We need a hand exoskeleton sensor glove for one customer, a robotics lab. Their operator moves his right hand and a robot hand copies it, so we need the joint angles of all five digits, live. We fit it on site and hand it over to their technician. I expect about ten a year, and each one should cost us no more than €6,000 to build. It only measures. It doesn't push back.

Their desk box is fixed: sixteen 12-bit analogue inputs and a 5 V reference. Its cable takes a 25-way Hirose DF14 socket, 1.25 mm pitch, side entry (DF14-25P). The operators' hands are all close to 185 mm long, with palms 175 to 205 mm round. Fingers are 17 to 21 mm thick at the first bone and 15 to 18 at the middle one, thumbs 19 to 22. It has to follow the knuckles from straight to 80°, the middle joints to 90°, and each finger 15° to either side. The thumb needs 50° at its knuckle, 70° at its end joint, and 60° in each of two directions at its root. I'd like every angle within 3° of the real joint.

Sessions run up to an hour, so keep it under 250 g on the hand, wires included. The four fingertips stay bare so that he can feel what he touches, and the wrist has to bend freely. Hands sweat, and nobody wants oil on them. People will also force it: a finger's knuckle must take 1 N m at the end of its travel, and the thumb's root 2.1 N m, without damage. If a sensor dies, the technician should be able to change it with hand tools and a soldering iron.

**Design reasoning**

**Sixteen inputs, sixteen joints**

Three bends and one sideways angle on each finger, plus four on the thumb, would need twenty inputs. The box has sixteen. I measure spread, knuckle and middle joint on each finger, and two root angles, knuckle and end joint on the thumb. The computer has to infer the fingertip joints from the middle ones. That also leaves the fingertips bare.

The heavy case is a wearer forcing a joint against its stop. 1 N m at a knuckle is 21 N on the first bone's strap, 48 mm away with the knuckle fully bent. The thumb's longer lever gives 2.1 N m at its root.

**Hinges above the bones**

Bend sensors sewn into a cloth glove would be cheaper and lighter, but they shift with the cloth and mix neighbouring joints. Hinges beside the knuckles would share the joints' axes. However, the knuckles stand about 22 mm apart, so a 21 mm finger leaves 1 mm for a fork 7.1 mm wide.

So each hinge rides above its joint, between rods that stay parallel to the bones. The hinge then turns by the joint's own angle. The rods must slide to make up length: hinge height times the tangent of half the bend. For an 18 mm finger the knuckle hinge lies 21.6 mm above the bone's axis and needs 19.8 mm at its 85° stop. Its slides have 27 mm, with 3.3 mm kept behind the straight position.

Two slides meet over the first bone. End to end, their travels of 27 and 21.5 mm alone exceed the 39 to 46 mm between the hinges. I stack them as two strips, 6 mm apart in height, in one guide.

**Letting a finger spread**

The spread hinge sits 15 mm behind the knuckle hinge. On a fixed guide, 20° of spread would carry the knuckle hinge 5 mm sideways off the finger. Each rear guide therefore swivels up to 8° on the hand plate. The spread sensor reads 27.5° for a 20° spread with the knuckle straight and 18° with it at 85°, so the computer corrects it from the knuckle's reading.

**The thumb's root**

The root joint is inside the hand, where no hinge can go. An elbow link on a slanted bracket carries two hinges whose axes meet in that joint, 14 mm under the plate's top. The arm strapped to the thumb's metacarpal then turns about the same point as the bone. The stops give 75° of roll and 70° of swing.

**Pins and stops against a forced joint**

No motor loads the hinges; the stops do. A spring pin 3.4 mm from the axis takes 1 N m as 294 N, against its rated 1.58 kN. The same force bends the 2 mm pivot pin to about 450 MPa at its set-screw flat (294/4 × 3.6 mm over 0.59 mm³). Stainless 420, quenched and tempered to a yield of 600 MPa, holds that.

At the thumb's root the same hinge would reach about 940 MPa. That joint gets 3 mm pins and a stop at 5 mm, which gives 420 N and about 230 MPa.

**Rods, guides and saddles**

Rear and tip rods are 7075 aluminium, 3 mm wide and 4 high. At the groove in the rear rod 1 N m makes about 175 MPa. The strips over the first bone are only 2 by 3 mm and see about 350 MPa. They are stainless 420, because aluminium would bend three times as far. Each rod is milled in one piece with its fork or tongue, so no joint between them can slip and spoil a reading. Aluminium is anodised and stainless passivated against sweat.

Guides are acetal with 20% PTFE, which runs dry at a friction of about 0.12. I estimate that the slides stay free up to about 0.19, still to be tested. Narrow prongs and floors reach past the small blocks to lengthen the bearing. Guides with channels are milled; flat floors, cheeks and shims are laser cut.

A hundred saddles a year would not repay moulds, so they are sintered in PA12 and can keep their ledges, strap slots and screw wells. Foam liners and hook-and-loop straps fit them to the digit. The hand plate is 2 mm 5052 aluminium, laser cut, on 2 mm of foam.

**One sensor sixteen times**

Magnetic encoders would need a magnet and an aligned gap at each hinge. The box reads plain voltages against its own reference, so a potentiometer is enough and serves the price. It is a sealed 10 kΩ type, 6.4 mm square, with 220° of track. One count is 220/4096 = 0.054°. Sixteen tracks draw 16 × 0.5 = 8 mA.

The rotor pushes 0.02 mm tight onto the pivot pin's flatted stub, so it adds no backlash. Flanged polymer bushes carry the hinge, not the sensor. Bushes, spring pins, dowels, screws, standoffs and connectors are also bought.

**Wires and a free wrist**

Three 0.6 mm wires leave each sensor. Supplies and returns are spliced per digit, and the thumb shares the index finger's return. That makes 25 contacts in a keyed 26-way plug. Leads are lashed at the sensor and at the cuff, so a pull does not reach solder or crimps. Loops beside the outer joints and arches over the plate pay out in a fist; the thumb's two root leads have their own loops.

A rigid mount would carry the output socket across the wrist. Instead a small tray holds the board, tied to the plate by a loop of 15 mm webbing. The board fuses the supply, filters the signals and feeds the 25-way socket.

**Building, fitting and repair**

Standoffs are clinched into the plate first. Bushes and stop pins go into the forks, then tongue, pivot pin, set screw and sensor. Rods are laid into their guides, and the thumb goes onto the plate complete but for its base strap. Each finger's rear rod is laid into a guide base already screwed there, and capped. The cuff and wire ties come last. Each channel is recorded at both stops.

For a new wearer, a 1 mm shim moves under or over each guide base's web, and liners level the saddles. A dead sensor comes off with one screw; its three wires are cut from their lashing and resoldered.

**Check against the brief**

- **Finger bends:** met in travel, with free sliding to be tested. At 21 mm thickness, 80° of knuckle uses 22.7 of 27 mm, and 90° of middle joint 18.1 of 21.5 mm.
- **Spread:** met; 15° reads as at most 21° against stops at 30°, and swivels the guide by under 6° of its 8°.
- **Thumb:** met in travel too, with stops at 65° and 85° on the outer joints and 75° and 70° at the root.
- **Accuracy of 3°:** to be tested at the sixteen measured angles, and missed at the inferred fingertip joints. Slide play alone can tilt a reading by about 1°. The thumb's rear rod is worst, with 11 mm left in its guide at 50°. A longer one would hit the root hinge when the thumb bends back. The inferred fingertip joints can't be held to 3°, as a pressed fingertip bends apart from its middle joint; whether the lab can work with that is still to be asked.
- **Forced joints:** not yet met, and to be tested. The pins and hinge stops hold in calculation, though with the little finger forced back its pivot pin carries 294 + 56 = 350 N and reaches about 535 MPa of its 600. On a 21 mm finger the knuckle's slides end near 92°, where their small dowels would take the load. The knuckle's stop is therefore at 85°, where such a finger uses 21.1 + 3.3 = 24.4 of the 27 mm; how closely the plate and saddles must sit for that has to be checked at both stops. The middle joint's slides end near 100° on such a finger (1 + 17.1 × tan 50° = 21.3 of 21.5 mm), before the hinge's stop at 105°, so that stop must move to about 95°. The slim acetal prongs need a test too. At the thumb's root, 2.1 N m twisting the bracket's foot is about 300 N on each of its two standoffs, 7 mm apart; their clinch and the 2 mm plate must be worked out for that. At the fully bent knuckle's stop, 1 N m is only 13 N on the outer strap. Forced back past straight, 1 N m presses the middle finger's first saddle with 40 N and the little finger's with 56 N, against the 21 N I size for; the saddles and prongs on the first bones must be worked out again for 56 N, and their straps for the 25 N that the little finger's takes at 85° (1 N m over 40 mm). Pushed sideways at the tip strap alone, the thumb's upper strip sees about 540 MPa at 2.1 N m, close to its yield of 600.
- **Mass:** to be tested; I estimate 180 g plus 30 g of wires.
- **Fit:** to be tested on the operators. Straps and liners cover the thicknesses and palms, but a first bone more than a few millimetres longer needs longer strips.
- **Bare fingertips:** bare, but touch is missed. The tip rods run 47 mm past the middle hinge, the least that fills the guide at full travel (4.5 + 21.5 + 21). That should end just behind the middle and ring fingertips, which is to be checked on the operators. The index and little fingers' rods still run past the tip, though, so they can touch a surface before a straight finger does, or poke an eye. They must be shorter still, and how short has to be worked out; the little finger's needs its stop dowel moved toward the wrist too, as the dowel's groove alone runs 38.5 mm out, about as far as that fingertip. The thumb's tip rod carries the same risks: it runs 41 mm past the end hinge, and I estimate that the thumb ends at about 30. Its guide needs 40 mm at full travel (4.5 + 21.5 + 14), so its rod, travel and guide have to be worked out again together.
- **Free wrist:** to be tested with the cable on.
- **Sweat and no oil:** the slides run dry; wear is to be tested. The spring pins, the standoffs and the thumb bracket's screws are stainless too, as plain steel would rust and its pins come oiled. The pins are hardened 420, bought to the same ratings: 294 N over two sections of 1.08 mm² is about 136 MPa in shear, and the thumb's 420 N over two of 1.91 mm² about 110 MPa. That steel can still spot in sweat, so the pins need watching.
- **Desk box:** met in sixteen signals and the specified socket. Whether its 5 V reference can supply the 8 mA isn't known, and the lab has to tell us.
- **Repair:** to be tested with the technician.
- **Cost:** not costed; parts and assembly must be priced against the €6,000 before release. One sensor type, flat laser-cut pieces and no moulds serve it.

The model that follows has neither the reworked saddles, prongs and straps for the first bones nor the shorter tip rods for the index finger, the little finger and the thumb, nor the earlier stop for the middle joints, and they hold up its release.

design.py (build123d, millimetres) builds the pieces and their assembly, and ends with product, the parts list, where each made piece names the folder of its shop programs. Its other words: bodies: what moves as one, the first standing still; joins: how the copies of a body hold; joints: a tree, each at 0 in the pose drawn; after: joints that move first; stops: copies that meet at the end of a range; cables: drawn only; order: each copy with the way it comes from, and how far; show: about six seconds of the product at work; stands: false if it is held, hung or bolted down; slings: cloth or cord fast to two bodies; in_place: wound, tied or threaded where it sits; yearly: how many are made in a year; spec: the ratings, loads, sizes and flows of such a product; drives: what moves each axis. Part 1 of 3:

FILE: design.py
"""Hand exoskeleton sensor glove for a right hand.

Each finger carries three measuring hinges (spread, knuckle, middle joint) and four slides. The rods stay parallel
to the bones, so a bending hinge's angle is the joint's angle; the slides take up the length that bending needs.
Over the first bone two slim strips run one above the other, the knuckle's on top.
Each finger's rear guide swivels on the plate, so that the linkage follows the finger without twisting its saddles.
The spread's hinge reads the spread less that swivel; with the knuckle's reading, carriage_place() gives both.
The thumb has two measuring hinges at its base, roll and swing, whose axes meet in its root joint inside the hand.
So the arm that carries its rear guide turns about the same point as the metacarpal that it is strapped to.
In a digit's own frames X points to the wrist, Y to the little finger and Z away from the skin.
"""

import math
from collections import defaultdict, namedtuple

from build123d import *


# ---------------------------------------------------------------- hinges
END_PLAY = 0.05
NOSE_R, FORK_END = 3, 8.5  # from the axis to a rod's nose, and to the end of its fork
COVE_R, EDGE_R, POCKET_R, NOTCH_R = 1.5, 0.6, 1, 0.8
Bush = namedtuple("Bush", "name bore outer length flange collar")  # the flange's diameter and thickness; it lies between cheek and tongue
SMALL_BUSH, LARGE_BUSH = Bush("Bush", 2, 3.5, 2, 5, 0.5), Bush("Large bush", 3, 4.5, 3, 7.5, 0.75)
Stop = namedtuple("Stop", "name d length taper")  # a spring pin ISO 8752 in a drilled H12 hole
SMALL_STOP, LARGE_STOP = Stop("Hinge stop pin", 1.5, 8, 0.35), Stop("Long stop pin", 2, 10, 0.45)
STOP_WALL, STOP_SLOT = 0.2, 0.12  # as parts of its diameter
# Thicknesses; from the axis to the nose, the gap's floor, the notch's root, the tongue's rim, its horn's front and the stop pin;
# the stop pin's place in degrees from the fork's nose over the top; how far the sensor's board leans up from the fork;
# how far the rotor's flat is turned on the pin from the set screw's, counter-clockwise as seen from the sensor, so that the wiper stays on its track from stop to stop.
Hinge = namedtuple("Hinge", "tongue cheek bush nose floor eye heel horn stop stop_at lean clock pin stop_pin")
NARROW = Hinge(3, 1.5, SMALL_BUSH, NOSE_R, 4.5, 2.5, 4.2, NOSE_R, 3.4, 165, 12, 90, "Pivot pin", SMALL_STOP)  # the knuckle and the middle joint
MIRRORED = NARROW._replace(clock=-NARROW.clock, pin="Thumb end pivot pin")  # the thumb's end joint, whose sensor is on the other side
WIDE = NARROW._replace(tongue=4, stop_at=180, lean=0, clock=-90, pin="Long pivot pin")  # the spread, which carries a finger's load across its pin
HEAVY = Hinge(3.5, 2.5, LARGE_BUSH, 4, 6.5, 3.8, 5.8, 5, 5, 165, -18, 0, "Thumb pivot pin", LARGE_STOP)  # the thumb's base: 2.1 N m on a stop puts 420 N on the pin
LINK_REACH, LINK_WINDOW, LINK_RISE, LINK_STEP = 15, 9, (3, 6), 11.6  # from the knuckle's axis to the spread's, the window's end, the underside's slope and the tail's root
POST_AT, POST_D, POST_HOLE, POST_DEEP = (10.3, 1.9), 1, 1.05, 3.5  # the wire post on the link
EYE_AXIS, EYE_R, EYE_GAP = 8, POST_AT[1], 0.4  # its crook over the link's axis; the wires are pressed in under its free leg
SPREAD, SWIVEL = (-30, 30), 8  # the stops; a finger's 20 degrees of spread read as 27.5 and swivel its guide by 7.5
KNUCKLE, MIDDLE = (-15, 85), (-5, 105)  # stops; near 92 degrees a 21 mm finger's knuckle slides would end
ROLL, SWING = (45, 120), (35, 105)  # from laid out beside the palm to opposed, and from spread down to closed on the hand; at 90 the link stands square
THUMB_KNUCKLE, THUMB_END = (-15, 65), (-20, 85)
PIN_FIT, PIN_FLAT, PIN_FLAT_L, PIN_PLAY = 0.04, 0.3, 1.5, 0.1  # the shank's play in its bores; the set screw's flat lies so far inside the bore
PIN_RIM, PIN_HEAD_L, STUB_FLAT = 0.6, 0.7, 0.52  # the stub is pushed 0.02 tight into the sensor's D rotor, so that it has no backlash
LEAD_IN = 0.3
M16, M16_CLEAR, M16_HEAD, SET_SCREW_L = 1.6, 1.8, 3, 2.5
M16_STUB, M16_SHORT, M16_MEDIUM, M16_LONG = 2.5, 4, 5, 6
M2, M2_CLEAR, M2_HEAD, M2_WELL = 2, 2.2, 3.8, 4.4
M3, M3_L = 3, 4
STANDOFF_D, STANDOFF_L = 4.2, 5  # self-clinching, M3, flush with the plate's underside

# ---------------------------------------------------------------- angle sensors: a sealed 6 mm potentiometer on a bare board, centred by the pin and held by one screw
SENSOR_W, SENSOR_T, ROTOR_D, ROTOR_BORE, ROTOR_FLAT = 6.4, 2, 3.6, 1.8, 0.5  # at mid-track the flat looks away from the terminals
ROTOR_DISC, ROTOR_PLAY = (5, 1.2), 0.04  # the wiper's disc, shut in by the can
CARRIER_T, CARRIER_R, CARRIER_HOLE, SENSOR_SCREW = 0.8, 3.3, 2.2, 6.3
CARRIER_BACK, PADS_AT, TAIL_W, NECK_AT, CARRIER_END = 7.7, 9.2, 3.9, 10.9, 12  # from the pivot to the taper, the wires' pads, the neck and the end
NECK_W, NECK_R, RELIEF = 2.3, 0.8, (2, 0.4)  # the lead is lashed on between two notches, over a shallow groove in a link
LACING_W, LACING_T = 0.8, 0.3  # two turns of lacing cord
LANES = {"return": 1, "signal": 0, "supply": -1}  # the wires across the board

# ---------------------------------------------------------------- guides, saddles, finger straps
# A slide is loaded far from its guide, so each small block has prongs or a floor as narrow as its rod, which lengthen the bearing. All are of the PTFE-filled
# grade, which runs dry on the rods at a friction of about 0.12. The slides stay free up to 0.19 at 100 degrees of the middle joint, and at least 0.21 at the knuckle's 85.
ROD_W, ROD_H, CHANNEL_W, CHANNEL_H = 3, 4, 3.1, 4.12
STRIP_W, STRIP_H, TRACK_W, TRACK_H, TWIN = 2, 3, 2.1, 3.12, 6  # the strips over the first bone, their channels, and from the lower to the upper
GUIDE_H, GUIDE_WALL, GUIDE_SIDE, GUIDE_FLANGE, FLOOR_T, ROOF_T = 5.6, 1.3, 5.3, 3.3, 1, 1.5  # the floor lies between guide and saddle
GUIDE_NEAR = -CHANNEL_W / 2 - GUIDE_WALL
Seat = namedtuple("Seat", "name length span reach screws dowels")  # the block's length and sides; reach: the ends of its bearing
TWIN_SEAT = Seat("Twin", 8, (-9, TRACK_W / 2), (-7, 13), [(1.9, -4.2), (-1.9, -4.2)], [])
TIP_SEAT = Seat("Tip", 9, (GUIDE_NEAR, 7), (-12.5, 8.5), [(0, 3.4)], [(-3.4, 0)])
THUMB_TIP_SEAT = Seat("Thumb tip", 14, (GUIDE_NEAR, GUIDE_SIDE), (-7, 7), [(1.9, 3.3), (-1.9, 3.3)], [(-5, 0)])
THUMB_SEAT = Seat("Thumb", 20, (-GUIDE_SIDE, GUIDE_SIDE), (-10, 10), [(x, y) for x in (7.5, -7.5) for y in (3.4, -3.4)], [(-7.5, 0)])  # on the arm: both walls are screwed down at both ends
TWIN_H, TWIN_WALL, TWIN_FOOT = TWIN + TRACK_H + ROOF_T, 3.3, 3  # the twin guide's wall from the strips' middle, and the top of the block beside it
TRACKS, CHEEK_T = (TRACK_H / 2, TRACK_H / 2 + TWIN), 1  # the strips' axes over the floor; the cheek closes their channels
CHEEK_SCREW = sum(TRACKS) / 2
DOWEL_D, DOWEL_L, DOWEL_UP, DOWEL_CLEAR = 1.2, 4, 0.7, 1.5  # ISO 2338; it stands in a closed groove under a rod or beside a strip, and only keeps that in its guide
GROOVE_W, GROOVE_DEEP, STRIP_GROOVE, STRIP_DOWEL, STRIP_DOWEL_L = 1.5, 0.8, 0.6, 0.5, 2  # strip dowel: its tip from the strip's middle; the strip shuts it in its blind hole
RING_L, RING_HALF, RING_TOP, RING_LAND, RING_EDGE, KEEL_W = 9, 7.5, 5.5, 1.2, 0.4, 2.6  # the lower edges are flat and rounded; the keel lies along the bone
LEDGE_W, LEDGE_H, LEDGE_PLAY = 0.9, 0.6, 0.15
SCREW_SEAT, SCREW_HOLE, SCREW_WELL = 1.9, 2, 3.4  # seat: the screws' heads under the rod's floor
STRAP_W, STRAP_T, STRAP_CORNER, STRAP_PILE = 4, 0.5, 1, 0.1  # thin two-sided hook-and-loop tape, wound on over its own end
STRAP_TUCK, STRAP_LAP = 4, 170  # the inner end up the finger's side, and the degrees of the outer turn: 25 to 33 of lap
SLOT_L, SLOT_H, SLOT_WINDOW = 4.6, 0.9, 11.8
# A saddle's seat is a shallow arc, flatter than the thickest finger, so every digit lies at its crown, on a foam liner.
# First bones from 16 to 22 across fit, middle bones from 14 to 19, thumbs from 18 to 23. The straps are drawn round 18, 16 and 21.
SEAT, SEAT_R = -4, 12  # the seat's crown and the bars' tops under the rod's floor
Ring = namedtuple("Ring", "keel liner pad")  # the keel's ends, the liner's name and thickness
FIRST_RING, TIP_RING = Ring(TWIN_SEAT.reach, "Finger liner", 1), Ring(TIP_SEAT.reach, "Tip liner", 1.5)  # a thicker liner levels a wearer's two saddles
Strap = namedtuple("Strap", "name ring radius")
FINGER_STRAP, TIP_STRAP, THUMB_STRAP = Strap("Finger strap", FIRST_RING, 9), Strap("Tip strap", TIP_RING, 8), Strap("Thumb strap", FIRST_RING, 10.5)
HINGE_HEIGHT, THUMB_HEIGHT = (TRACKS[0] - SEAT + strap.ring.pad + strap.radius for strap in (FINGER_STRAP, THUMB_STRAP))  # the outer hinges over the bones' axes

# Near a straight finger the slides take up no height, so each guide base is set to its knuckle: its shim lies under it or over its web, and the liners do the rest.
SHIM_T, SHIM_W, SHIM_HOLE = 1, 6.2, 4.4
REAR_HEIGHT = 7  # the rear rod's axis over its base's underside
BASE_L, BASE_W, BASE_WAIST, BASE_RAIL, BASE_BLEND = 37, 12.4, 9.4, 3.8, 6  # a low, waisted shoe under each rear rod, with a land at each end
BASE_PIVOT, BASE_SLOT, BASE_HOLE, BASE_WEB = 22, 12.5, 4.3, 1.85  # the pivot from the front, the slot from the pivot; web and shim have 0.15 of play under the screws
BASE_DOWEL, BASE_LANDS, BASE_ROOM_R, BASE_FLOOR = 2, (5, 9), 3.3, REAR_HEIGHT - CHANNEL_H / 2
CAP_W, CAP_HUMP, CAP_H, CAP_EAR, CAP_R, CAP_SCREW = 11.6, 5.2, 5.5, 2.6, 1.7, 4.2  # a cap bridges the rod, with a round ear on each side
CAPS = {"Front guide": (BASE_LANDS[0], BASE_LANDS[0] / 2 - BASE_PIVOT), "Rear guide": (BASE_LANDS[1], BASE_L - BASE_PIVOT - BASE_LANDS[1] / 2)}  # length, and middle from the pivot

# ---------------------------------------------------------------- rods, each in one piece with its fork or tongue
ROOT_R, WAIST_R = 1.3, 1  # where a rod leaves its fork, in the side view and in the plan
KNUCKLE_RESERVE, MIDDLE_RESERVE, THUMB_RESERVE = 3.3, 1, 3.3
Rod = namedtuple("Rod", "length shut dowel travel width height", defaults=(ROD_W, ROD_H))  # from the pivot to the end, and to the bearing with the slide shut; from there to the dowel
FORK_SHUT, TONGUE_SHUT, REAR_SHUT, TRAVEL, MIDDLE_TRAVEL, THUMB_TRAVEL = 10, 4.5, 13, 27, 21.5, 19.5
TIP_DOWEL, STRIP = TIP_SEAT.reach[1] - TIP_SEAT.dowels[0][0], (STRIP_W, STRIP_H)
THUMB_DOWEL, THUMB_TIP_DOWEL = (seat.dowels[0][0] - seat.reach[0] for seat in (THUMB_SEAT, THUMB_TIP_SEAT))
RODS = {
    "Long rear rod": Rod(77, REAR_SHUT, BASE_DOWEL, TRAVEL), "Rear rod": Rod(70, REAR_SHUT, BASE_DOWEL, TRAVEL),
    "Knuckle rod long": Rod(53, TONGUE_SHUT + 7, TWIN_SEAT.reach[1], TRAVEL, *STRIP), "Knuckle rod medium": Rod(50, TONGUE_SHUT + 4, TWIN_SEAT.reach[1], TRAVEL, *STRIP),
    "Knuckle rod short": Rod(46, TONGUE_SHUT, TWIN_SEAT.reach[1], TRAVEL, *STRIP), "Middle rod": Rod(49, FORK_SHUT, -TWIN_SEAT.reach[0], MIDDLE_TRAVEL, *STRIP),
    "Tip rod": Rod(47, TONGUE_SHUT, TIP_DOWEL, MIDDLE_TRAVEL),  # it just fills its guide at full travel
    "Thumb rear rod": Rod(38, REAR_SHUT, THUMB_DOWEL, THUMB_TRAVEL), "Thumb knuckle rod": Rod(38.5, TONGUE_SHUT, TWIN_SEAT.reach[1], THUMB_TRAVEL, *STRIP),
    "Thumb middle rod": Rod(44, FORK_SHUT, -TWIN_SEAT.reach[0], MIDDLE_TRAVEL, *STRIP),  # its end passes under the knuckle's fork with the end joint bent back
    "Thumb tip rod": Rod(41, TONGUE_SHUT, THUMB_TIP_DOWEL, MIDDLE_TRAVEL),
}
FORKS = {"Long rear rod": WIDE, "Rear rod": WIDE, "Middle rod": NARROW, "Thumb rear rod": NARROW, "Thumb middle rod": MIRRORED}
Head = namedtuple("Head", "hinge sweep flat")  # of a tongue: its range, and the side that the set screw comes from
KNUCKLE_HEAD, MIDDLE_HEAD, SPREAD_HEAD = Head(NARROW, KNUCKLE, 1), Head(NARROW, MIDDLE, 1), Head(WIDE, SPREAD, -1)
ROLL_HEAD, SWING_HEAD = Head(HEAVY, ROLL, 1), Head(HEAVY, SWING, 1)
HEADS = {"Knuckle rod long": KNUCKLE_HEAD, "Knuckle rod medium": KNUCKLE_HEAD, "Knuckle rod short": KNUCKLE_HEAD, "Tip rod": MIDDLE_HEAD,
         "Thumb knuckle rod": Head(NARROW, THUMB_KNUCKLE, 1), "Thumb tip rod": Head(MIRRORED, THUMB_END, 1)}

# ---------------------------------------------------------------- the thumb's base
THUMB_ROOT, METACARPAL = (45, -3.5, -14), 46  # the thumb's root joint, where the roll's and the swing's axes meet, and from there to its knuckle
THUMB_HEADING, THUMB_TILT = 10, 25  # the roll's axis leans toward the fingertips, so that the thumb turns its pad to them as it comes across
ROLL_REACH, SWING_REACH = 25, THUMB_HEIGHT + TWIN - CHANNEL_H / 2 - FLOOR_T - HEAVY.tongue / 2  # from the root along each axis to its hinge
LINK_FORK, LINK_LEG, LINK_RAMP, LINK_ELBOW = 9, 3.5, 3, 4  # the link's forks, the long leg between them, the ramp down to it, and the elbow's radii
HEAVY_NECK, HEAVY_SHANK = 3.1, 9  # a heavy tongue's shank on the link's side, and its length
FOOT_T, FOOT_END, FOOT_SCREWS, FOOT_HOLE = 3.4, 29, (18.5, 25.5), 4.4  # the bracket's foot on two standoffs, from under its pivot
ARM_GUIDE = METACARPAL - KNUCKLE_RESERVE - REAR_SHUT - THUMB_SEAT.length / 2  # from the swing's pivot to the guide's middle
ARM_END, ARM_WELL, PAD_FROM, PAD_T = ARM_GUIDE + THUMB_SEAT.length / 2, 3.2, 7, 3  # well: open to the side, for a screw's head
WRAP_W, WRAP_GROOVE, WRAP_R, WRAP_SLANT, WRAP_AHEAD = 8, (9, 0.7), 13, 26, 15  # the strap round the metacarpal lies in a groove under the guide, and runs ahead to pass the web

# ---------------------------------------------------------------- hand plate, backing, thumb cover, palm strap, tether
DECK = 110.6  # the plate's top as worn, over the thumb's tip
SHEET, FOAM = 2, 2
PLATE_FRONT = [(7, 65, 6), (-13, 24, 20), (-17, -4, 4)]  # x, y, corner radius
PLATE_BACK = [(26, -15, 20), (42, -14, 10), (54, -7, 4), (56, 8, 6), (55, 21, 3), (44, 29, 6), (47, 60, 5)]
PLATE_ENDS = {"thumb": (-10, 9), "little": (9, -9)}  # along the palm strap's two bars
CLIP_AT, CLIP_HEADING, CLIP_BASE = (49, -4), -15, (7, 10, 0.8)  # the white clip that holds the index finger's wires on the plate
CLIP_JAW, CLIP_AXIS, CLIP_BORE, CLIP_SLIT = (5, 5.6), 3, 3, 0.6  # the jaw's length and diameter
COVER_AT, COVER_R, COVER_ANGLE = (0, -15.5), 7.5, 88  # the line along which the thumb's cover starts to roll down, and that roll
# A panel's inside radius; its edges along that line at the start, the middle and the end of the roll; the corners of its hem over the plate, and of its skirt below the roll.
Panel = namedtuple("Panel", "name thick radius front back hem skirt")
COVER = Panel("Thumb cover", FOAM, COVER_R, (-9, -3, 0), (27.5, 26.5, 28.5),
              [(27.5, 5, 1), (4.5, 1.5, 1), (2, 6.5, 2), (-8, 9.5, 6), (-21, 9.5, 1)], [(34, -13.9, 1), (10.4, -40.5, 1.5), (5, -16, 40)])  # from the index knuckle to the thumb's
GUSSET = Panel("Thumb gusset", STRAP_T, COVER_R + FOAM, (24.5, 23.5, 25.5), (32.1, 34.5, 38),
               [(32, 3, 0), (24.5, 3, 0)], [(39.3, -2.9, 0), (26.5, -2.9, 0)])  # its corner at the wrist is thin, to fold up in front of the link
TAB_FOLD, TAB_L = 114.8, 7  # the gusset's hem is folded up, to lie on the link's front face
PALM_AT, PALM_SKEW = (12, 26.5), -21  # midway between the palm strap's slots; it passes between the index knuckle and the thumb's web
PALM_W, PALM_SLOT, PALM_BAR, PALM_FOLD, PALM_ROOM = 12, (13, 1.6), 2.5, 0.5, 1  # fold: the radius over each bar's edges; room: in the backing
PALM_SPAN, PALM_DEPTH, PALM_R = 77, 25, 12  # for a palm 190 round
PALM_SLANT, PALM_KINK, PALM_TAIL, HOOK_L = 35, 1.5, 32, 30  # the hook tab on the tail closes anywhere on the strap's loops, for palms from 165 to 215 round
TETHER_AT, TETHER_HEADING, TETHER_L, TETHER_W = (50, 11), -15, 18, 15  # a sewn loop from a slot in the plate to one in the cuff's tray
TETHER_SLOT, TETHER_R, TETHER_IN, TETHER_LUG = (2, 16), 1.2, 1.6, (11, 21)  # the turns' inside radius and their middles from the slots'; the tray's lug

# ---------------------------------------------------------------- wrist connector: 2.54 pitch; the output socket is Hirose DF14, 1.25 pitch
PITCH, WAYS, WAYS_A_DIGIT, POST = 2.54, 13, 5, 0.64
CUFF_AT = (97.5, -3)  # the front pin row of the harness header
HEADER_BACK, HEADER_OUT, HEADER_TAIL, HEADER_HOLE = 1.5, 6, 2.3, 1
PLUG_L, SOCKET = 14, 0.6  # the contacts' springs stand closer than the posts are thick
OUT_SOCKET, OUT_MOUTH, OUT_PITCH, OUT_KEY = (4.3, 34.5, 2.6), (3.2, 31.8, 1.7), 1.25, 0.5  # lengths, widths and heights; it looks up the arm
CUFF_T, CUFF_FRONT, CUFF_STEP, CUFF_BACK, CUFF_NARROW, CUFF_WIDE, CUFF_R = 1.2, -4.2, -1.4, 12.4, 34, 46, 2
CUFF_SCREWS, CUFF_SCREW_L = [(2, 19.9), (2, -19.9)], 6
HOOD_H, HOOD_WALL, HOOD_ROOM, HOOD_SEAT = 5.8, 1.2, 35, 2.2  # the cover over the board
TRAY_H, TRAY_WALL, TRAY_ROOM = 2.7, 1, 1.8
LIP_AT, LIP_H, APRON_TOP = -18.3, 1.8, 1.1  # the lip stands behind the harness plug, under its wires, and keeps it in
COMB_AT, COMB_END, COMB_SLOT = -24, -26.5, (1.8, 1)  # a shelf on the lip; each digit's wires are lashed to it through two slots
NUT_AF, NUT_H, NUT_PLAY, NUT_FLOOR = 4, 1.6, 0.3, 1  # ISO 4032 M2, captive in the tray
WIRE_D, WIRE_PITCH, WIRE_SEAT, WIRE_CAVITY = 0.6, 0.65, 3, 1.8  # flexible 32 AWG, and its room in the plug
TIE_W, TIE_T, TIE_BUNDLE, TIE_HEAD = 1.8, 0.8, 2.2, (3.4, 3.4, 2.6)
SLEEVE_L, SLEEVE_BORE, SLEEVE_T = 6, 3, 0.3

# ---------------------------------------------------------------- the digits as worn
Digit = namedtuple("Digit", "name at shims fan heading knuckle middle rear_rod knuckle_rod tip_rod")  # at: the knuckle joint; shims: under its guide base; fan: that base in mid-swivel
FINGERS = [  # the knuckles stand further apart than a strap is wide, so that the fingers close side by side, and in an arch
    Digit("index", (-30, -5), 0, 12, 13, 25, 34, "Long rear rod", "Knuckle rod long", "Tip rod"),
    Digit("middle", (-31.5, 17), 1, 5, -7, 11, 28, "Rear rod", "Knuckle rod long", "Tip rod"),
    Digit("ring", (-25.5, 39), 1, -1, -9, 13, 21, "Rear rod", "Knuckle rod medium", "Tip rod"),
    Digit("little", (-19, 60.5), 0, -9, -23, 18, 31, "Long rear rod", "Knuckle rod short", "Tip rod"),
]
THUMB, THUMB_ROLL, THUMB_SWING = Digit("thumb", None, None, None, None, -10, 6, "Thumb rear rod", "Thumb knuckle rod", "Thumb tip rod"), 97, 66
DIGITS = [*FINGERS, THUMB]

LOW = (Align.CENTER, Align.CENTER, Align.MIN)
HIGH = (Align.CENTER, Align.CENTER, Align.MAX)
ONWARD = (Align.MIN, Align.CENTER, Align.MIN)


def polar(radius, degrees):
    return Vector(radius * math.cos(math.radians(degrees)), radius * math.sin(math.radians(degrees)))


def rounded(corners):
    """A sketch through (x, y, radius) corners."""
    with BuildSketch() as outline:
        with BuildLine():
            Polyline(*[c[:2] for c in corners], close=True)
        make_face()
        for x, y, radius in corners:
            if radius:
                fillet(outline.vertices().sort_by_distance((x, y, 0))[0], radius)
    return outline.sketch if outline.sketch.face().normal_at().Z > 0 else Sketch([-outline.sketch.face()])


def stop_place(hinge):
    """Where the stop pin stands in a hinge's side view."""
    return polar(hinge.stop, 180 - hinge.stop_at)


def notch_outline(hinge, first, last):
    """The room that a stop pin sweeps between two directions from the pivot; its ends are the stop shoulders."""
    middle, reach = (first + last) / 2, 2 * hinge.heel
    side_a, side_b = polar(hinge.stop_pin.d / 2, first - 90), polar(hinge.stop_pin.d / 2, last + 90)
    root = math.sqrt(hinge.eye**2 - (hinge.stop_pin.d / 2) ** 2)
    a, b = polar(root, first) + side_a, polar(root, last) + side_b
    with BuildSketch() as notch:
        with BuildLine():
            ThreePointArc(a, polar(hinge.eye, middle), b)
            Polyline(b, polar(reach, last) + side_b, polar(reach, middle), polar(reach, first) + side_a, a)
        make_face()
        fillet(notch.vertices().sort_by_distance((0, 0, 0))[:2], NOTCH_R)
    return notch.sketch


def band_marks(steps):
    """The middle line of a strap that starts along +X on Y = 0; steps are (straight, angle, inside radius), left turns positive.
    Gives for each step the (point, heading) at both ends of its straight, and at the middle and the end of its turn."""
    at, way, rows = Vector(0, 0), 0, []
    for straight, angle, radius in steps:
        rows.append([(at, way), (at + polar(straight, way), way)])
        if angle:
            turn = math.copysign(90, angle)
            centre = rows[-1][1][0] + polar(radius + STRAP_T / 2, way + turn)
            rows[-1] += [(centre - polar(radius + STRAP_T / 2, way + turn + part * angle), way + part * angle) for part in (0.5, 1)]
        at, way = rows[-1][-1]
    return rows


def band_outline(steps):
    """A strap's side view."""
    left, right = ([[p + polar(side * STRAP_T / 2, w + 90) for p, w in marks] for marks in band_marks(steps)] for side in (1, -1))
    with BuildSketch() as band:
        with BuildLine():
            for points in left + right:
                Line(*points[:2])
                if points[2:]:
                    ThreePointArc(*points[1:])
            Line(left[0][0], right[0][0])
            Line(left[-1][-1], right[-1][-1])
        make_face()
    return band.sketch


# ================================================================ hinges and rods: the pivot is the Y axis
def fork_gap(hinge):
    return hinge.tongue + 2 * (END_PLAY + hinge.bush.collar)


def fork_width(hinge):
    return fork_gap(hinge) + 2 * hinge.cheek


def nose_outline(radius, corners, mirrored=True):
    """Round in front, and through the corners behind; these are mirrored about X, or go all the way round."""
    with BuildSketch() as outline:
        add(rounded([(0, radius, 0), *corners, *[(x, -y, r) for x, y, r in reversed(corners) if mirrored], (0, -radius, 0)]))
        Circle(radius)
    return outline.sketch


def fork_holes(hinge):
    """The bush seats, the stop pin's hole and the sensor's thread."""
    with BuildSketch() as holes:
        Circle(hinge.bush.outer / 2)
        with Locations(stop_place(hinge)):
            Circle(hinge.stop_pin.d / 2)
        with Locations(polar(SENSOR_SCREW, hinge.lean)):
            Circle(M16 / 2)
    return holes.sketch


def cheeks(outline, hinge):
    """What the digits' forks share: two cheeks with their holes."""
    with BuildPart() as fork:
        with BuildSketch(Plane.XZ):
            add(outline)
            add(fork_holes(hinge), mode=Mode.SUBTRACT)
        extrude(amount=fork_width(hinge) / 2, both=True)
        Box(2 * hinge.floor, fork_gap(hinge), 4 * hinge.nose, mode=Mode.SUBTRACT)
    return fork.part


def relief_place(hinge, side):
    """On a fork's side, under its sensor's lashing."""
    return Pos(polar(NECK_AT, hinge.lean).X, side * fork_width(hinge) / 2)


def groove_outline(name, way):
    """The closed groove of a rod that points along X, that way."""
    rod = RODS[name]
    with BuildSketch() as groove:
        with Locations((way * (rod.shut + rod.dowel + rod.travel / 2), 0)):
            SlotOverall(rod.travel + DOWEL_D, GROOVE_W)
    return groove.sketch


def is_strip(name):
    return RODS[name].width == STRIP_W


def on_its_side(name):
    """A finger's rear rod ends in the spread's fork, whose pivot stands upright."""
    return FORKS.get(name) is WIDE


def rod_section(name):
    """Along its pivot, and across it."""
    rod = RODS[name]
    return (rod.height, rod.width) if on_its_side(name) else (rod.width, rod.height)


def stop_groove(name, way):
    """In a strip's side, or under a rod."""
    face = Plane.ZX.offset(-STRIP_W / 2) if is_strip(name) else (Plane.XZ if on_its_side(name) else Plane.XY).offset(-ROD_H / 2)
    with BuildPart() as groove:
        with BuildSketch(Plane(face.origin, (1, 0, 0), face.z_dir)):
            add(groove_outline(name, way))
        extrude(amount=STRIP_GROOVE if is_strip(name) else GROOVE_DEEP)
    return groove.part


def fork_rod_outline(name):
    half = rod_section(name)[1] / 2
    return nose_outline(NOSE_R, [(FORK_END, NOSE_R, 0), (FORK_END, half, min(ROOT_R, 0.9 * (NOSE_R - half))), (RODS[name].length, half, 0)])


def waist_outline(name, way, root):
    """What is cut from both sides of a rod that is thinner than its head."""
    length, thick = RODS[name].length, rod_section(name)[0]
    with BuildSketch() as waist:
        with Locations((way * (root + length / 2), 0)), GridLocations(0, thick + FORK_END, 1, 2):
            RectangleRounded(length, FORK_END, WAIST_R)
    return waist.sketch


def make_fork_rod(name):
    with BuildPart() as rod:
        add(cheeks(fork_rod_outline(name), FORKS[name]))
        extrude(waist_outline(name, 1, FORK_END), amount=NOSE_R, both=True, mode=Mode.SUBTRACT)
        add(stop_groove(name, 1), mode=Mode.SUBTRACT)
    return rod.part


def head_notch(head):
    return notch_outline(head.hinge, 180 - head.hinge.stop_at - head.sweep[1], 180 - head.hinge.stop_at - head.sweep[0])


def tongue_outline(head, shank):
    """A tongue's side view: a disc on its shank, flat in front and on the set screw's side, and notched for the stop pin."""
    heel = head.hinge.heel
    with BuildSketch() as side:
        Circle(heel)
        with Locations((2 * heel - head.hinge.horn, head.flat * (head.hinge.nose - 2 * heel))):
            Rectangle(4 * heel, 4 * heel, mode=Mode.INTERSECT)
        add(shank)
        add(head_notch(head), mode=Mode.SUBTRACT)
    return side.sketch


def tongue(outline, head):
    with BuildPart() as blade:
        with BuildSketch(Plane.XZ):
            add(outline)
            Circle(head.hinge.bush.bore / 2, mode=Mode.SUBTRACT)
        extrude(amount=head.hinge.tongue / 2, both=True)
        chamfer(blade.edges().filter_by(lambda e: e.is_closed), LEAD_IN)
        Cylinder(M16 / 2, head.hinge.nose, align=LOW if head.flat > 0 else HIGH, mode=Mode.SUBTRACT)
    return blade.part


def tongue_rod_outline(name):
    half = RODS[name].height / 2
    side = [(0, NOSE_R, 0), (-NOSE_R, NOSE_R, 0), (-NOSE_R, half, ROOT_R if is_strip(name) else NOTCH_R), (-RODS[name].length, half, 0)]
    return tongue_outline(HEADS[name], rounded([*side, *[(x, -y, r) for x, y, r in reversed(side)]]))


def make_tongue_rod(name):
    with BuildPart() as rod:
        add(tongue(tongue_rod_outline(name), HEADS[name]))
        if is_strip(name):
            extrude(waist_outline(name, -1, NOSE_R), amount=NOSE_R, both=True, mode=Mode.SUBTRACT)
        add(stop_groove(name, -1), mode=Mode.SUBTRACT)
    return rod.part


LINK_HINGE = NARROW._replace(floor=LINK_WINDOW)  # the lower strip's end rises into the link's window as the knuckle starts to bend
LINK_TAIL = Pos(LINK_REACH, 0, 0) * Rot(-90, 0, 0)  # the tail is the spread's tongue, and its pivot is this frame's Y axis


def tail_outline():
    """The tail's plan, about its pivot."""
    with BuildSketch() as plan:
        Circle(WIDE.heel)
        Rectangle(2 * LINK_REACH, 2 * WIDE.heel, align=(Align.MAX, Align.CENTER))
        add(head_notch(SPREAD_HEAD), mode=Mode.SUBTRACT)
    return plan.sketch


def link_outline():
    half, end = WIDE.tongue / 2, LINK_REACH + WIDE.heel
    return nose_outline(NOSE_R, [(LINK_STEP, NOSE_R, 0), (LINK_STEP, half, NOTCH_R), (end, half, 0), (end, -half, 0), (LINK_RISE[1], -half, LINK_ELBOW), (LINK_RISE[0], -NOSE_R, LINK_ELBOW)], mirrored=False)


def make_knuckle_link():
    """An open frame: the knuckle's fork in front, and the spread's tongue behind."""
    bore = WIDE.bush.bore / 2
    with BuildPart() as link:
        add(cheeks(link_outline(), LINK_HINGE))
        with BuildSketch(Plane(LINK_TAIL * Rot(90, 0, 0))):
            add(tail_outline())
            Circle(bore, mode=Mode.SUBTRACT)
        extrude(amount=2 * NOSE_R, both=True, mode=Mode.INTERSECT)
        with Locations(*[Rot(turn, 0, 0) * Pos(LINK_REACH, 0, WIDE.tongue / 2) for turn in (0, 180)]):
            Cone(bore, bore + LEAD_IN, LEAD_IN, align=HIGH, mode=Mode.SUBTRACT)
        with Locations(LINK_TAIL):
            Cylinder(M16 / 2, WIDE.heel, align=HIGH, mode=Mode.SUBTRACT)
        with Locations((*POST_AT, NOSE_R)):
            Cylinder(POST_HOLE / 2, POST_DEEP, align=HIGH, mode=Mode.SUBTRACT)
        with Locations(relief_place(LINK_HINGE, -1)):
            Box(RELIEF[0], 2 * RELIEF[1], 4 * NOSE_R, mode=Mode.SUBTRACT)
    return link.part


POST_STEM, POST_LEG = EYE_AXIS - NOSE_R + POST_DEEP, EYE_AXIS - NOSE_R - EYE_GAP


def make_wire_post():
    """Bent wire, standing on Z = 0; the leads run through its crook along X."""
    with BuildPart() as post:
        Cylinder(POST_D / 2, POST_STEM, align=LOW)
        with BuildSketch(Plane.XY.offset(POST_STEM)):
            Circle(POST_D / 2)
        revolve(axis=Axis((0, -EYE_R, POST_STEM), (1, 0, 0)), revolution_arc=180)
        with Locations((0, -2 * EYE_R, POST_STEM)):
            Cylinder(POST_D / 2, POST_LEG, align=HIGH)
    return post.part


ROLL_FORK = Pos(ROLL_REACH, -SWING_REACH) * Rot(0, 0, 90)  # on the thumb's link, whose own origin is the swing's fork
LINK_FORKS = [Pos(), ROLL_FORK]


def thumb_link_outline():
    """An elbow in the plane of both axes, with a fork at each end. Its long leg is thin where it passes the plate's edge."""
    half, nose, ramp = fork_width(HEAVY) / 2, HEAVY.nose, LINK_FORK + LINK_RAMP
    return rounded([(-nose, half, 0), (ROLL_REACH - half, half, LINK_ELBOW), (ROLL_REACH + half, LINK_FORK - SWING_REACH, LINK_ELBOW), (ROLL_REACH + half, -SWING_REACH - nose, 0),
                    (ROLL_REACH - half, -SWING_REACH - nose, 0), (ROLL_REACH - half, half - LINK_LEG, LINK_ELBOW), (ramp, half - LINK_LEG, LINK_ELBOW), (LINK_FORK, -half, EDGE_R), (-nose, -half, 0)])


def make_thumb_link():
    nose = HEAVY.nose
    with BuildPart() as link:
        with BuildSketch():
            add(thumb_link_outline())
        extrude(amount=nose, both=True)
        with BuildSketch(*[Plane(fork * Rot(90, 0, 0)) for fork in LINK_FORKS]):
            Rectangle(2 * nose, 4 * nose, align=(Align.MAX, Align.CENTER))
            Circle(nose, mode=Mode.SUBTRACT)
            add(fork_holes(HEAVY))
        extrude(amount=fork_width(HEAVY) / 2, both=True, mode=Mode.SUBTRACT)
        with Locations(*LINK_FORKS):
            Box(2 * HEAVY.floor, fork_gap(HEAVY), 4 * nose, mode=Mode.SUBTRACT)
        with Locations(relief_place(HEAVY, 1)):
            Box(RELIEF[0], 2 * RELIEF[1], 4 * nose, mode=Mode.SUBTRACT)
    return link.part


def heavy_tongue_outline(head, corners):
    """Its shank is cut away on the side that the link swings to."""
    horn = polar(HEAVY.heel, -135)
    return tongue_outline(head, rounded([(0, HEAVY.nose, 0), *corners, (-HEAVY.horn - EDGE_R, -HEAVY_NECK, COVE_R), (horn.X, horn.Y, 0), (0, horn.Y, 0)]))


BRACKET_HEIGHT = THUMB_ROOT[2] + ROLL_REACH * math.cos(math.radians(THUMB_TILT))
FOOT = Rot(0, 0, THUMB_TILT) * Rot(90, 0, 0) * Pos(0, (HEAVY.nose - HEAVY_NECK) / 2, -BRACKET_HEIGHT)  # on the bracket: the plate's top, with X toward the wrist


def bracket_outline(head=HEAVY.heel):
    """The side view: the roll's tongue rises at a slant from its foot."""
    half, tilt = HEAVY.tongue / 2, math.radians(THUMB_TILT)

    def bend(y, z):
        return (z - BRACKET_HEIGHT + y * math.cos(tilt)) / math.sin(tilt), y

    toe = [(*tuple((FOOT * Pos(-FOOT_END, 0, z)).position)[:2], EDGE_R) for z in (0, FOOT_T)]
    return rounded([(head, half, 0), (*bend(half, 0), COVE_R), *toe, (*bend(-half, FOOT_T), LINK_ELBOW), (head, -half, 0)])


def bracket_head_outline():
    return heavy_tongue_outline(ROLL_HEAD, [(-HEAVY_SHANK, HEAVY.nose, 0), (-HEAVY_SHANK, -HEAVY_NECK, 0)])


def make_thumb_bracket():
    with BuildPart() as bracket:
        with BuildSketch(Plane.XY.offset(-HEAVY_NECK)):
            add(bracket_outline(-HEAVY_SHANK))
        extrude(amount=HEAVY_NECK + HEAVY.nose)
        add(tongue(bracket_head_outline(), ROLL_HEAD))
        with Locations(*[FOOT * Pos(-x, 0) for x in FOOT_SCREWS]):
            Cylinder(FOOT_HOLE / 2, 2 * FOOT_T, align=LOW, mode=Mode.SUBTRACT)
    return bracket.part


ARM_SEAT = Pos(-ARM_GUIDE, HEAVY.tongue / 2 + FLOOR_T) * Rot(-90, 0, 0)  # the floor of the thumb's rear guide, on the arm
ARM_SIDES = GUIDE_SIDE, -GUIDE_SIDE


def arm_outline():
    back, (far, near) = THUMB_SEAT.length - ARM_END, ARM_SIDES
    return heavy_tongue_outline(SWING_HEAD, [(-HEAVY.nose, HEAVY.nose, LINK_ELBOW), (back, far, 0), (-ARM_END, far, EDGE_R), (-ARM_END, near, EDGE_R), (back, near, 0), (-PAD_FROM, -HEAVY_NECK, COVE_R)])


def arm_wells():
    with BuildSketch() as wells:
        with Locations(*[(x, y + math.copysign(ARM_WELL / 2, y)) for x, y in THUMB_SEAT.screws]):
            SlotCenterToCenter(ARM_WELL, ARM_WELL, rotation=90)
    return wells.sketch


def make_thumb_arm():
    with BuildPart() as arm:
        add(tongue(arm_outline(), SWING_HEAD))
        with Locations(ARM_SEAT * Pos(0, 0, -FLOOR_T)):
            Box(WRAP_GROOVE[0], 4 * GUIDE_SIDE, WRAP_GROOVE[1], align=HIGH, mode=Mode.SUBTRACT)
        with Locations(*[ARM_SEAT * Pos(at) for at in THUMB_SEAT.screws]):
            Hole(M16_CLEAR / 2)
        with BuildSketch(Plane(ARM_SEAT).offset(-SCREW_SEAT)):
            add(arm_wells())
        extrude(amount=-HEAVY.tongue, mode=Mode.SUBTRACT)
        with Locations(*[ARM_SEAT * Pos(x, y, DOWEL_UP) for x, y in THUMB_SEAT.dowels]):
            Cylinder(DOWEL_D / 2, DOWEL_L, align=HIGH, mode=Mode.SUBTRACT)
    return arm.part


def pad_outline():
    """The foam between the arm and the thumb's metacarpal, which covers the screws."""
    return rounded([(-PAD_FROM, HEAVY.nose, COVE_R), *[(-ARM_END, side, COVE_R) for side in ARM_SIDES], (-PAD_FROM, -HEAVY_NECK, COVE_R)])


def make_thumb_pad():
    with BuildPart() as pad:
        with BuildSketch():
            add(pad_outline())
        extrude(amount=PAD_T)
    return pad.part


def pin_sizes(hinge):
    """From the middle of the hinge to the head's seat, the shank's end and the stub's tip; the radii of head and shank."""
    half = fork_width(hinge) / 2
    return -half - PIN_PLAY, half - PIN_PLAY, half + CARRIER_T + SENSOR_T, hinge.bush.bore / 2 + PIN_RIM, (hinge.bush.bore - PIN_FIT) / 2


def make_pivot_pin(hinge=NARROW):
    """Along Z, with the sensor's stub on top. The set screw holds it on the shank's flat, which looks toward +Y."""
    (seat, end, tip, head, shank), stub = pin_sizes(hinge), ROTOR_BORE / 2
    with BuildPart() as pin:
        with BuildSketch(Plane.XZ):
            Polygon((0, seat - PIN_HEAD_L), (head, seat - PIN_HEAD_L), (head, seat), (shank, seat), (shank, end - shank + stub), (stub, end),
                    (stub, tip - LEAD_IN), (stub - LEAD_IN, tip), (0, tip), align=None)
        revolve(axis=Axis.Z)
        with Locations((0, hinge.bush.bore / 2 - PIN_FLAT, 0)):
            Box(2 * head, head, PIN_FLAT_L, align=(Align.CENTER, Align.MIN, Align.CENTER), mode=Mode.SUBTRACT)
        with Locations(Rot(0, 0, hinge.clock) * Pos(0, STUB_FLAT, end + CARRIER_T / 2)):
            Box(2 * head, head, tip, align=(Align.CENTER, Align.MIN, Align.MIN), mode=Mode.SUBTRACT)
    return pin.part


def make_long_pivot_pin():
    return make_pivot_pin(WIDE)


def make_thumb_pivot_pin():
    return make_pivot_pin(HEAVY)


def make_thumb_end_pivot_pin():
    return make_pivot_pin(MIRRORED)


# ================================================================ angle sensors: the pivot is the Z axis
def carrier_outline():
    with BuildSketch() as outline:
        add(nose_outline(CARRIER_R, [(CARRIER_BACK, CARRIER_R, POCKET_R), (PADS_AT, TAIL_W / 2, POCKET_R), (CARRIER_END, TAIL_W / 2, 0)]))
        with Locations((NECK_AT, 0)), GridLocations(0, NECK_W + 2 * NECK_R, 1, 2):
            Circle(NECK_R, mode=Mode.SUBTRACT)
    return outline.sketch


def make_sensor_board():
    with BuildPart() as board:
        with BuildSketch():
            add(carrier_outline())
            Circle(CARRIER_HOLE / 2, mode=Mode.SUBTRACT)
            with Locations((SENSOR_SCREW, 0)):
                Circle(M16_CLEAR / 2, mode=Mode.SUBTRACT)
        extrude(amount=CARRIER_T)
    return board.part


def make_sensor_case():
    with BuildPart() as case:
        with BuildSketch():
            add(nose_outline(SENSOR_W / 2, [(SENSOR_W / 2, SENSOR_W / 2, POCKET_R)]))
            Circle(ROTOR_D / 2 + ROTOR_PLAY, mode=Mode.SUBTRACT)
        extrude(amount=SENSOR_T)
        with Locations((0, 0, SENSOR_T / 2)):
            Cylinder(ROTOR_DISC[0] / 2 + PIN_PLAY, ROTOR_DISC[1] + 2 * PIN_PLAY, mode=Mode.SUBTRACT)
    return case.part


def make_sensor_rotor():
    with BuildPart() as rotor:
        with Locations((0, 0, SENSOR_T / 2)):
            Cylinder(ROTOR_D / 2, SENSOR_T - 2 * PIN_PLAY)
            Cylinder(ROTOR_DISC[0] / 2, ROTOR_DISC[1])
        with BuildSketch():
            Circle(ROTOR_BORE / 2)
            with Locations((0, ROTOR_FLAT)):
                Rectangle(ROTOR_BORE, ROTOR_BORE, align=(Align.CENTER, Align.MIN), mode=Mode.SUBTRACT)
        extrude(amount=SENSOR_T, mode=Mode.SUBTRACT)
    return rotor.part


# ================================================================ guides: Z = 0 is the floor that the rod slides on
def guide_outline(seat):
    """A block's plan. A tip's guide has a thin wall on one side of the rod, and is screwed down on the other."""
    end, (near, far) = seat.length / 2, seat.span
    return rounded([(-end, near, EDGE_R), (end, near, EDGE_R), (end, far, EDGE_R), (-end, far, EDGE_R)])


def guide_block(seat):
    with BuildPart() as guide:
        with BuildSketch():
            add(guide_outline(seat))
            with Locations(*seat.screws):
                Circle(M16 / 2, mode=Mode.SUBTRACT)
        extrude(amount=GUIDE_H)
        Box(seat.length, CHANNEL_W, CHANNEL_H, align=LOW, mode=Mode.SUBTRACT)
    return guide.part


def twin_outline():
    """The side view, over the prongs."""
    front, back = TWIN_SEAT.reach
    return rounded([(front, -FLOOR_T, 0), (back, -FLOOR_T, 0), (back, TWIN_H, POCKET_R), (front, TWIN_H, POCKET_R)])


def make_twin_guide():
    """A small block beside the strips. Its three prongs lie under, between and over them, and are no wider than they."""
    near, far = TWIN_SEAT.span
    with BuildPart() as guide:
        with BuildSketch(Plane.YZ):
            Polygon((near, -FLOOR_T), (far, -FLOOR_T), (far, TWIN_H), (-TWIN_WALL, TWIN_H), (-TWIN_WALL, TWIN_FOOT), (near, TWIN_FOOT), align=None)
        extrude(amount=TWIN_SEAT.length / 2, both=True)
        with BuildSketch(Plane.XZ):
            add(twin_outline())
        extrude(amount=TRACK_W / 2, both=True)
        with Locations(*[(0, 0, z) for z in TRACKS]):
            Box(4 * TWIN_SEAT.length, TRACK_W, TRACK_H, mode=Mode.SUBTRACT)
        with BuildSketch(Plane.XZ):
            with Locations(*[(0, z) for z in TRACKS]):
                Circle(DOWEL_D / 2)
        extrude(amount=STRIP_DOWEL + STRIP_DOWEL_L, mode=Mode.SUBTRACT)
        with Locations(*TWIN_SEAT.screws, Pos(0, 0, CHEEK_SCREW) * Rot(90, 0, 0)):
            Hole(M16 / 2)
    return guide.part


def make_twin_cheek():
    """It stands on the saddle, and its screw is the origin."""
    with BuildPart() as cheek:
        with BuildSketch():
            with Locations((0, (TWIN_H - FLOOR_T) / 2 - CHEEK_SCREW)):
                RectangleRounded(TWIN_SEAT.length, TWIN_H + FLOOR_T - 2 * PIN_PLAY, EDGE_R)
            Circle(M16_CLEAR / 2, mode=Mode.SUBTRACT)
        extrude(amount=-CHEEK_T)
    return cheek.part


def make_tip_guide():
    return guide_block(TIP_SEAT)


def make_thumb_guide():
    """A hump over the rod, between two low flanges; the knuckle's wires pass over one of them."""
    with BuildPart() as guide:
        add(guide_block(THUMB_SEAT))
        with Locations((0, 0, GUIDE_FLANGE)), GridLocations(0, GUIDE_SIDE - 2 * GUIDE_NEAR, 1, 2):
            Box(THUMB_SEAT.length, GUIDE_SIDE, GUIDE_H, align=LOW, mode=Mode.SUBTRACT)
    return guide.part


def make_thumb_tip_guide():
    return guide_block(THUMB_TIP_SEAT)

def make_floor(seat):
    """What a guide is screwed down on: the rod's fourth sliding face."""
    with BuildPart() as floor:
        with BuildSketch():
            add(guide_outline(seat))
            with Locations((sum(seat.reach) / 2, 0)):
                RectangleRounded(seat.reach[1] - seat.reach[0], KEEL_W, EDGE_R)
            with Locations(*seat.screws):
                Circle(M16_CLEAR / 2, mode=Mode.SUBTRACT)
            with Locations(*seat.dowels):
                Circle(DOWEL_CLEAR / 2, mode=Mode.SUBTRACT)
        extrude(amount=-FLOOR_T)
    return floor.part


def base_outline():
    front, back = -BASE_PIVOT, BASE_L - BASE_PIVOT
    side = [(front, CAP_W / 2, CAP_R), (1 - BASE_SLOT, BASE_W / 2, BASE_BLEND), (BASE_ROOM_R, BASE_WAIST / 2, BASE_BLEND), (CAPS["Rear guide"][1] + 1, BASE_W / 2, CAP_R), (back, CAP_HUMP / 2 + 1, CAP_R)]
    return rounded([*side, *[(x, -y, r) for x, y, r in reversed(side)]])


def base_room_outline():
    """What the two screws' heads sweep."""
    with BuildSketch() as room:
        Polygon((0, 0), *[polar(BASE_SLOT, 180 + side * SWIVEL) for side in (-1, 1)], align=None)
        offset(amount=BASE_ROOM_R)
    return room.sketch


def base_slot_outline():
    """The front standoff runs in it; its ends are the swivel's stops."""
    half = SWIVEL - math.degrees((BASE_HOLE - STANDOFF_D) / 2 / BASE_SLOT)
    with BuildSketch() as slot:
        with BuildLine() as way_round:
            CenterArc((0, 0), BASE_SLOT, 180 - half, 2 * half)
        SlotArc(way_round.edge(), BASE_HOLE)
    return slot.sketch


def cap_screws():
    return [(x, side * CAP_SCREW) for _, x in CAPS.values() for side in (1, -1)]


def make_guide_base():
    """About its swivel, on its underside. The rod slides on its two lands."""
    with BuildPart() as base:
        with BuildSketch():
            add(base_outline())
            Circle(BASE_HOLE / 2, mode=Mode.SUBTRACT)
            add(base_slot_outline(), mode=Mode.SUBTRACT)
            with Locations(*cap_screws()):
                Circle(M16 / 2, mode=Mode.SUBTRACT)
        extrude(amount=BASE_FLOOR)
        with Locations((BASE_LANDS[0] - BASE_PIVOT, 0, BASE_RAIL)):
            Box(BASE_L - sum(BASE_LANDS), BASE_W, BASE_RAIL, align=ONWARD, mode=Mode.SUBTRACT)
        with BuildSketch(Plane.XY.offset(BASE_WEB)):
            add(base_room_outline())
        extrude(amount=BASE_RAIL, mode=Mode.SUBTRACT)
        with Locations((BASE_DOWEL - BASE_PIVOT, 0, BASE_FLOOR + DOWEL_UP)):
            Cylinder(DOWEL_D / 2, DOWEL_L, align=HIGH, mode=Mode.SUBTRACT)
    return base.part


def make_height_shim():
    """It stays on the two standoffs while the base swivels."""
    with BuildPart() as shim:
        with BuildSketch():
            with Locations((-BASE_SLOT / 2, 0)):
                SlotCenterToCenter(BASE_SLOT, SHIM_W)
                with GridLocations(BASE_SLOT, 0, 2, 1):
                    Circle(SHIM_HOLE / 2, mode=Mode.SUBTRACT)
        extrude(amount=SHIM_T)
    return shim.part


def cap_outline(name):
    """Its ears narrow from the hump to their round ends."""
    end = CAPS[name][0] / 2
    side = [(end, CAP_HUMP / 2 + EDGE_R, EDGE_R), (CAP_R + 0.1, CAP_W / 2, CAP_R)]
    half = [*side, *[(-x, y, r) for x, y, r in reversed(side)]]
    return rounded([*half, *[(-x, -y, r) for x, y, r in half]])


def make_cap(name):
    with BuildPart() as cap:
        with BuildSketch():
            add(cap_outline(name))
            with GridLocations(0, 2 * CAP_SCREW, 1, 2):
                Circle(M16_CLEAR / 2, mode=Mode.SUBTRACT)
        extrude(amount=CAP_EAR)
        Box(CAPS[name][0], CAP_HUMP, CAP_H, align=LOW)
        Box(CAPS[name][0], CHANNEL_W, CHANNEL_H, align=LOW, mode=Mode.SUBTRACT)
    return cap.part


def make_front_guide():
    return make_cap("Front guide")


def make_rear_guide():
    return make_cap("Rear guide")


# ================================================================ saddles and straps: the rod's floor is Z = 0, and the bone runs along X under it
SEAT_EDGE, KEEL_EDGE = (math.degrees(math.asin(half / SEAT_R)) for half in (RING_HALF - RING_LAND, KEEL_W / 2))  # half the angles that the seat and its keel span


def make_saddle(ring, seat):
    """A shallow seat with a keel, under a plinth. The guide lies against a ledge. The strap passes under the plinth and lies on a bar at each side."""
    bottom = SEAT - SEAT_R + polar(SEAT_R, SEAT_EDGE).X
    side = [(RING_TOP, -FLOOR_T, 0), (RING_HALF, SEAT, STRAP_CORNER), (RING_HALF, bottom, RING_EDGE)]
    ledge = seat.span[1] + CHEEK_T + LEDGE_PLAY + LEDGE_W / 2 if seat is TWIN_SEAT else seat.span[0] - LEDGE_PLAY - LEDGE_W / 2
    with BuildPart() as saddle:
        with BuildSketch(Plane.YZ):
            add(rounded([*side[::-1], *[(-y, z, r) for y, z, r in side]]))
        extrude(amount=RING_L / 2, both=True)
        with BuildSketch(Plane.XY.offset(-FLOOR_T)):
            with Locations((sum(ring.keel) / 2, 0)):
                RectangleRounded(ring.keel[1] - ring.keel[0], KEEL_W, EDGE_R)
        extrude(amount=SEAT)
        with Locations((0, 0, SEAT - SEAT_R)):
            Cylinder(SEAT_R, 4 * RING_L, rotation=(0, 90, 0), mode=Mode.SUBTRACT)
        with Locations((0, ledge, -FLOOR_T)):
            Box(RING_L, LEDGE_W, FLOOR_T + LEDGE_H, align=LOW)
        with BuildSketch(Plane.YZ):
            with Locations((0, SEAT - RING_HALF)):
                Rectangle(4 * RING_HALF, 2 * (RING_HALF + SLOT_H))
                RectangleRounded(2 * RING_HALF, 2 * RING_HALF, STRAP_CORNER, mode=Mode.SUBTRACT)
                Rectangle(SLOT_WINDOW, 2 * RING_HALF)
        extrude(amount=SLOT_L / 2, both=True, mode=Mode.SUBTRACT)
        with Locations(*seat.screws):
            Hole(SCREW_HOLE / 2)
        with BuildSketch(Plane.XY.offset(-SCREW_SEAT)):
            with Locations(*seat.screws, (0, seat.screws[0][1])):
                Circle(SCREW_WELL / 2)
        extrude(amount=-SEAT_R, mode=Mode.SUBTRACT)
        for x, y in seat.dowels:
            with Locations((x, y, DOWEL_UP)):
                Cylinder(DOWEL_D / 2, DOWEL_L, align=HIGH, mode=Mode.SUBTRACT)
    return saddle.part


def make_finger_saddle():
    return make_saddle(FIRST_RING, TWIN_SEAT)


def make_tip_saddle():
    return make_saddle(TIP_RING, TIP_SEAT)


def make_thumb_tip_saddle():
    return make_saddle(FIRST_RING, THUMB_TIP_SEAT)


def make_liner(ring):
    """About the seat's centre; it covers the seat and its keel."""
    with BuildPart() as liner:
        for edge, (front, back) in ((SEAT_EDGE, (-RING_L / 2, RING_L / 2)), (KEEL_EDGE, ring.keel)):
            with BuildSketch(Plane.XZ.rotated((-edge, 0, 0))):
                with Locations((front, SEAT_R)):
                    Rectangle(back - front, ring.pad, align=(Align.MIN, Align.MAX))
            revolve(axis=Axis.X, revolution_arc=2 * edge)
    return liner.part


def make_finger_liner():
    return make_liner(FIRST_RING)


def make_tip_liner():
    return make_liner(TIP_RING)


LAYER = STRAP_T + STRAP_PILE


def strap_steps(strap):
    """From the inner end under the digit, up its side, over the bars, down the other side and under the digit again on the outside."""
    radius, corner = strap.radius, STRAP_CORNER + strap.radius - RING_HALF
    side = radius + strap.ring.pad - corner
    return [(STRAP_TUCK, 180, radius), (side, 90, corner), (2 * (radius - corner) + LAYER, 90, corner), (side, STRAP_LAP, radius + LAYER), (STRAP_T, 0, 0)]


def strap_start(strap):
    """The place of the strap's inner end in the digit's section."""
    return Location((-strap.radius - STRAP_T / 2, STRAP_TUCK), -90)


def band(steps, width, start):
    with BuildPart() as strap:
        with BuildSketch(Plane.YZ):
            with Locations(start):
                add(band_outline(steps))
        extrude(amount=width / 2, both=True)
    return strap.part


def make_finger_strap():
    return band(strap_steps(FINGER_STRAP), STRAP_W, strap_start(FINGER_STRAP))


def make_tip_strap():
    return band(strap_steps(TIP_STRAP), STRAP_W, strap_start(TIP_STRAP))


def make_thumb_strap():
    return band(strap_steps(THUMB_STRAP), STRAP_W, strap_start(THUMB_STRAP))


WRAP_CORNER = Vector(GUIDE_SIDE, -FLOOR_T - WRAP_GROOVE[1] - STRAP_CORNER)  # the middle of its turn over the groove's end
WRAP_RUN = (WRAP_R - STRAP_CORNER - GUIDE_SIDE / polar(1, WRAP_SLANT).X) / math.tan(math.radians(WRAP_SLANT))  # from there down to the thumb's side
WRAP_KNEES = [(WRAP_CORNER + polar(STRAP_CORNER + STRAP_T / 2, WRAP_SLANT) + polar(run, WRAP_SLANT - 90)).Y for run in (STRAP_T, WRAP_RUN - STRAP_T)]  # it runs ahead between these heights
WRAP_CENTRE = WRAP_CORNER + polar(WRAP_RUN, WRAP_SLANT - 90) - polar(WRAP_R - STRAP_CORNER, WRAP_SLANT)
WRAP_START = Location((-WRAP_R - STRAP_T / 2, WRAP_CENTRE.Y + STRAP_T), -90)


def wrap_steps():
    """Wound like a finger's strap."""
    slant = math.radians(WRAP_SLANT)
    return [(STRAP_T, 180 + WRAP_SLANT, WRAP_R), (WRAP_RUN, 90 - WRAP_SLANT, STRAP_CORNER), (2 * GUIDE_SIDE + LAYER / math.cos(slant), 90 - WRAP_SLANT, STRAP_CORNER),
            (WRAP_RUN - LAYER * math.tan(slant), STRAP_LAP + WRAP_SLANT, WRAP_R + LAYER), (STRAP_T, 0, 0)]


def make_thumb_base_strap():
    """About the guide's floor, over its groove. It is cut to a chevron, so that it lies flat in the groove and passes under the thumb at its crease."""
    edge = [(0, 0), (0, WRAP_KNEES[0]), (-WRAP_AHEAD, WRAP_KNEES[1]), (-WRAP_AHEAD, -4 * WRAP_R)]
    with BuildPart() as strap:
        add(band(wrap_steps(), 2 * (WRAP_AHEAD + WRAP_W), WRAP_START))
        with BuildSketch(Plane.XZ):
            add(rounded([*[(x - WRAP_W / 2, z, 0) for x, z in edge], *[(x + WRAP_W / 2, z, 0) for x, z in reversed(edge)]]))
        extrude(amount=2 * WRAP_R, both=True, mode=Mode.INTERSECT)
    return strap.part


# ================================================================ on the hand: Z = 0 is the plate's top
BRACKET = Pos(*THUMB_ROOT) * Rot(0, 0, THUMB_HEADING) * Rot(0, -THUMB_TILT, 0) * Pos(0, 0, ROLL_REACH) * Rot(-90, 0, 0)
CLIP = Pos(*CLIP_AT) * Rot(0, 0, CLIP_HEADING)
PALM = Pos(*PALM_AT) * Rot(0, 0, PALM_SKEW)
PALM_EDGE = (PALM_SPAN + PALM_SLOT[1]) / 2 + PALM_BAR
TETHER = Pos(*TETHER_AT) * Rot(0, 0, TETHER_HEADING)
SWIVEL_AT = Vector(LINK_REACH + REAR_SHUT + KNUCKLE_RESERVE + BASE_PIVOT, 0)  # from a knuckle joint, along its fan


def taken_up(digit, knuckle, middle=0):
    """How far the two bends open the slides on both sides of their hinges."""
    height = THUMB_HEIGHT if digit is THUMB else HINGE_HEIGHT
    return (height + TWIN) * math.tan(math.radians(knuckle / 2)), height * math.tan(math.radians(middle / 2))


def carriage_place(finger, heading, bend):
    """What a finger's heading and knuckle make of its guide base's swivel, its rear slide's opening and the spread's reading."""
    reach = SWIVEL_AT - Vector(LINK_REACH - taken_up(finger, bend)[0], 0).rotate(Axis.Z, heading - finger.fan)
    swivel = math.degrees(math.atan2(reach.Y, reach.X))
    return swivel, reach.length - REAR_SHUT - BASE_PIVOT, heading - finger.fan - swivel


def base_seat(finger):
    return Pos(*finger.at) * Rot(0, 0, finger.fan) * Pos(SWIVEL_AT)


def standoff_places():
    """Two under each guide base, and two under the thumb's bracket."""
    return [*[base_seat(finger) * Pos(x, 0) for finger in FINGERS for x in (0, -BASE_SLOT)], *[BRACKET * FOOT * Pos(-x, 0) for x in FOOT_SCREWS]]


def plate_rim():
    thumb, little = ([(*tuple((PALM * Pos(x, side * PALM_EDGE)).position)[:2], PALM_BAR) for x in PLATE_ENDS[end]] for end, side in (("thumb", -1), ("little", 1)))
    return rounded([*thumb, *PLATE_BACK, *little, *PLATE_FRONT])
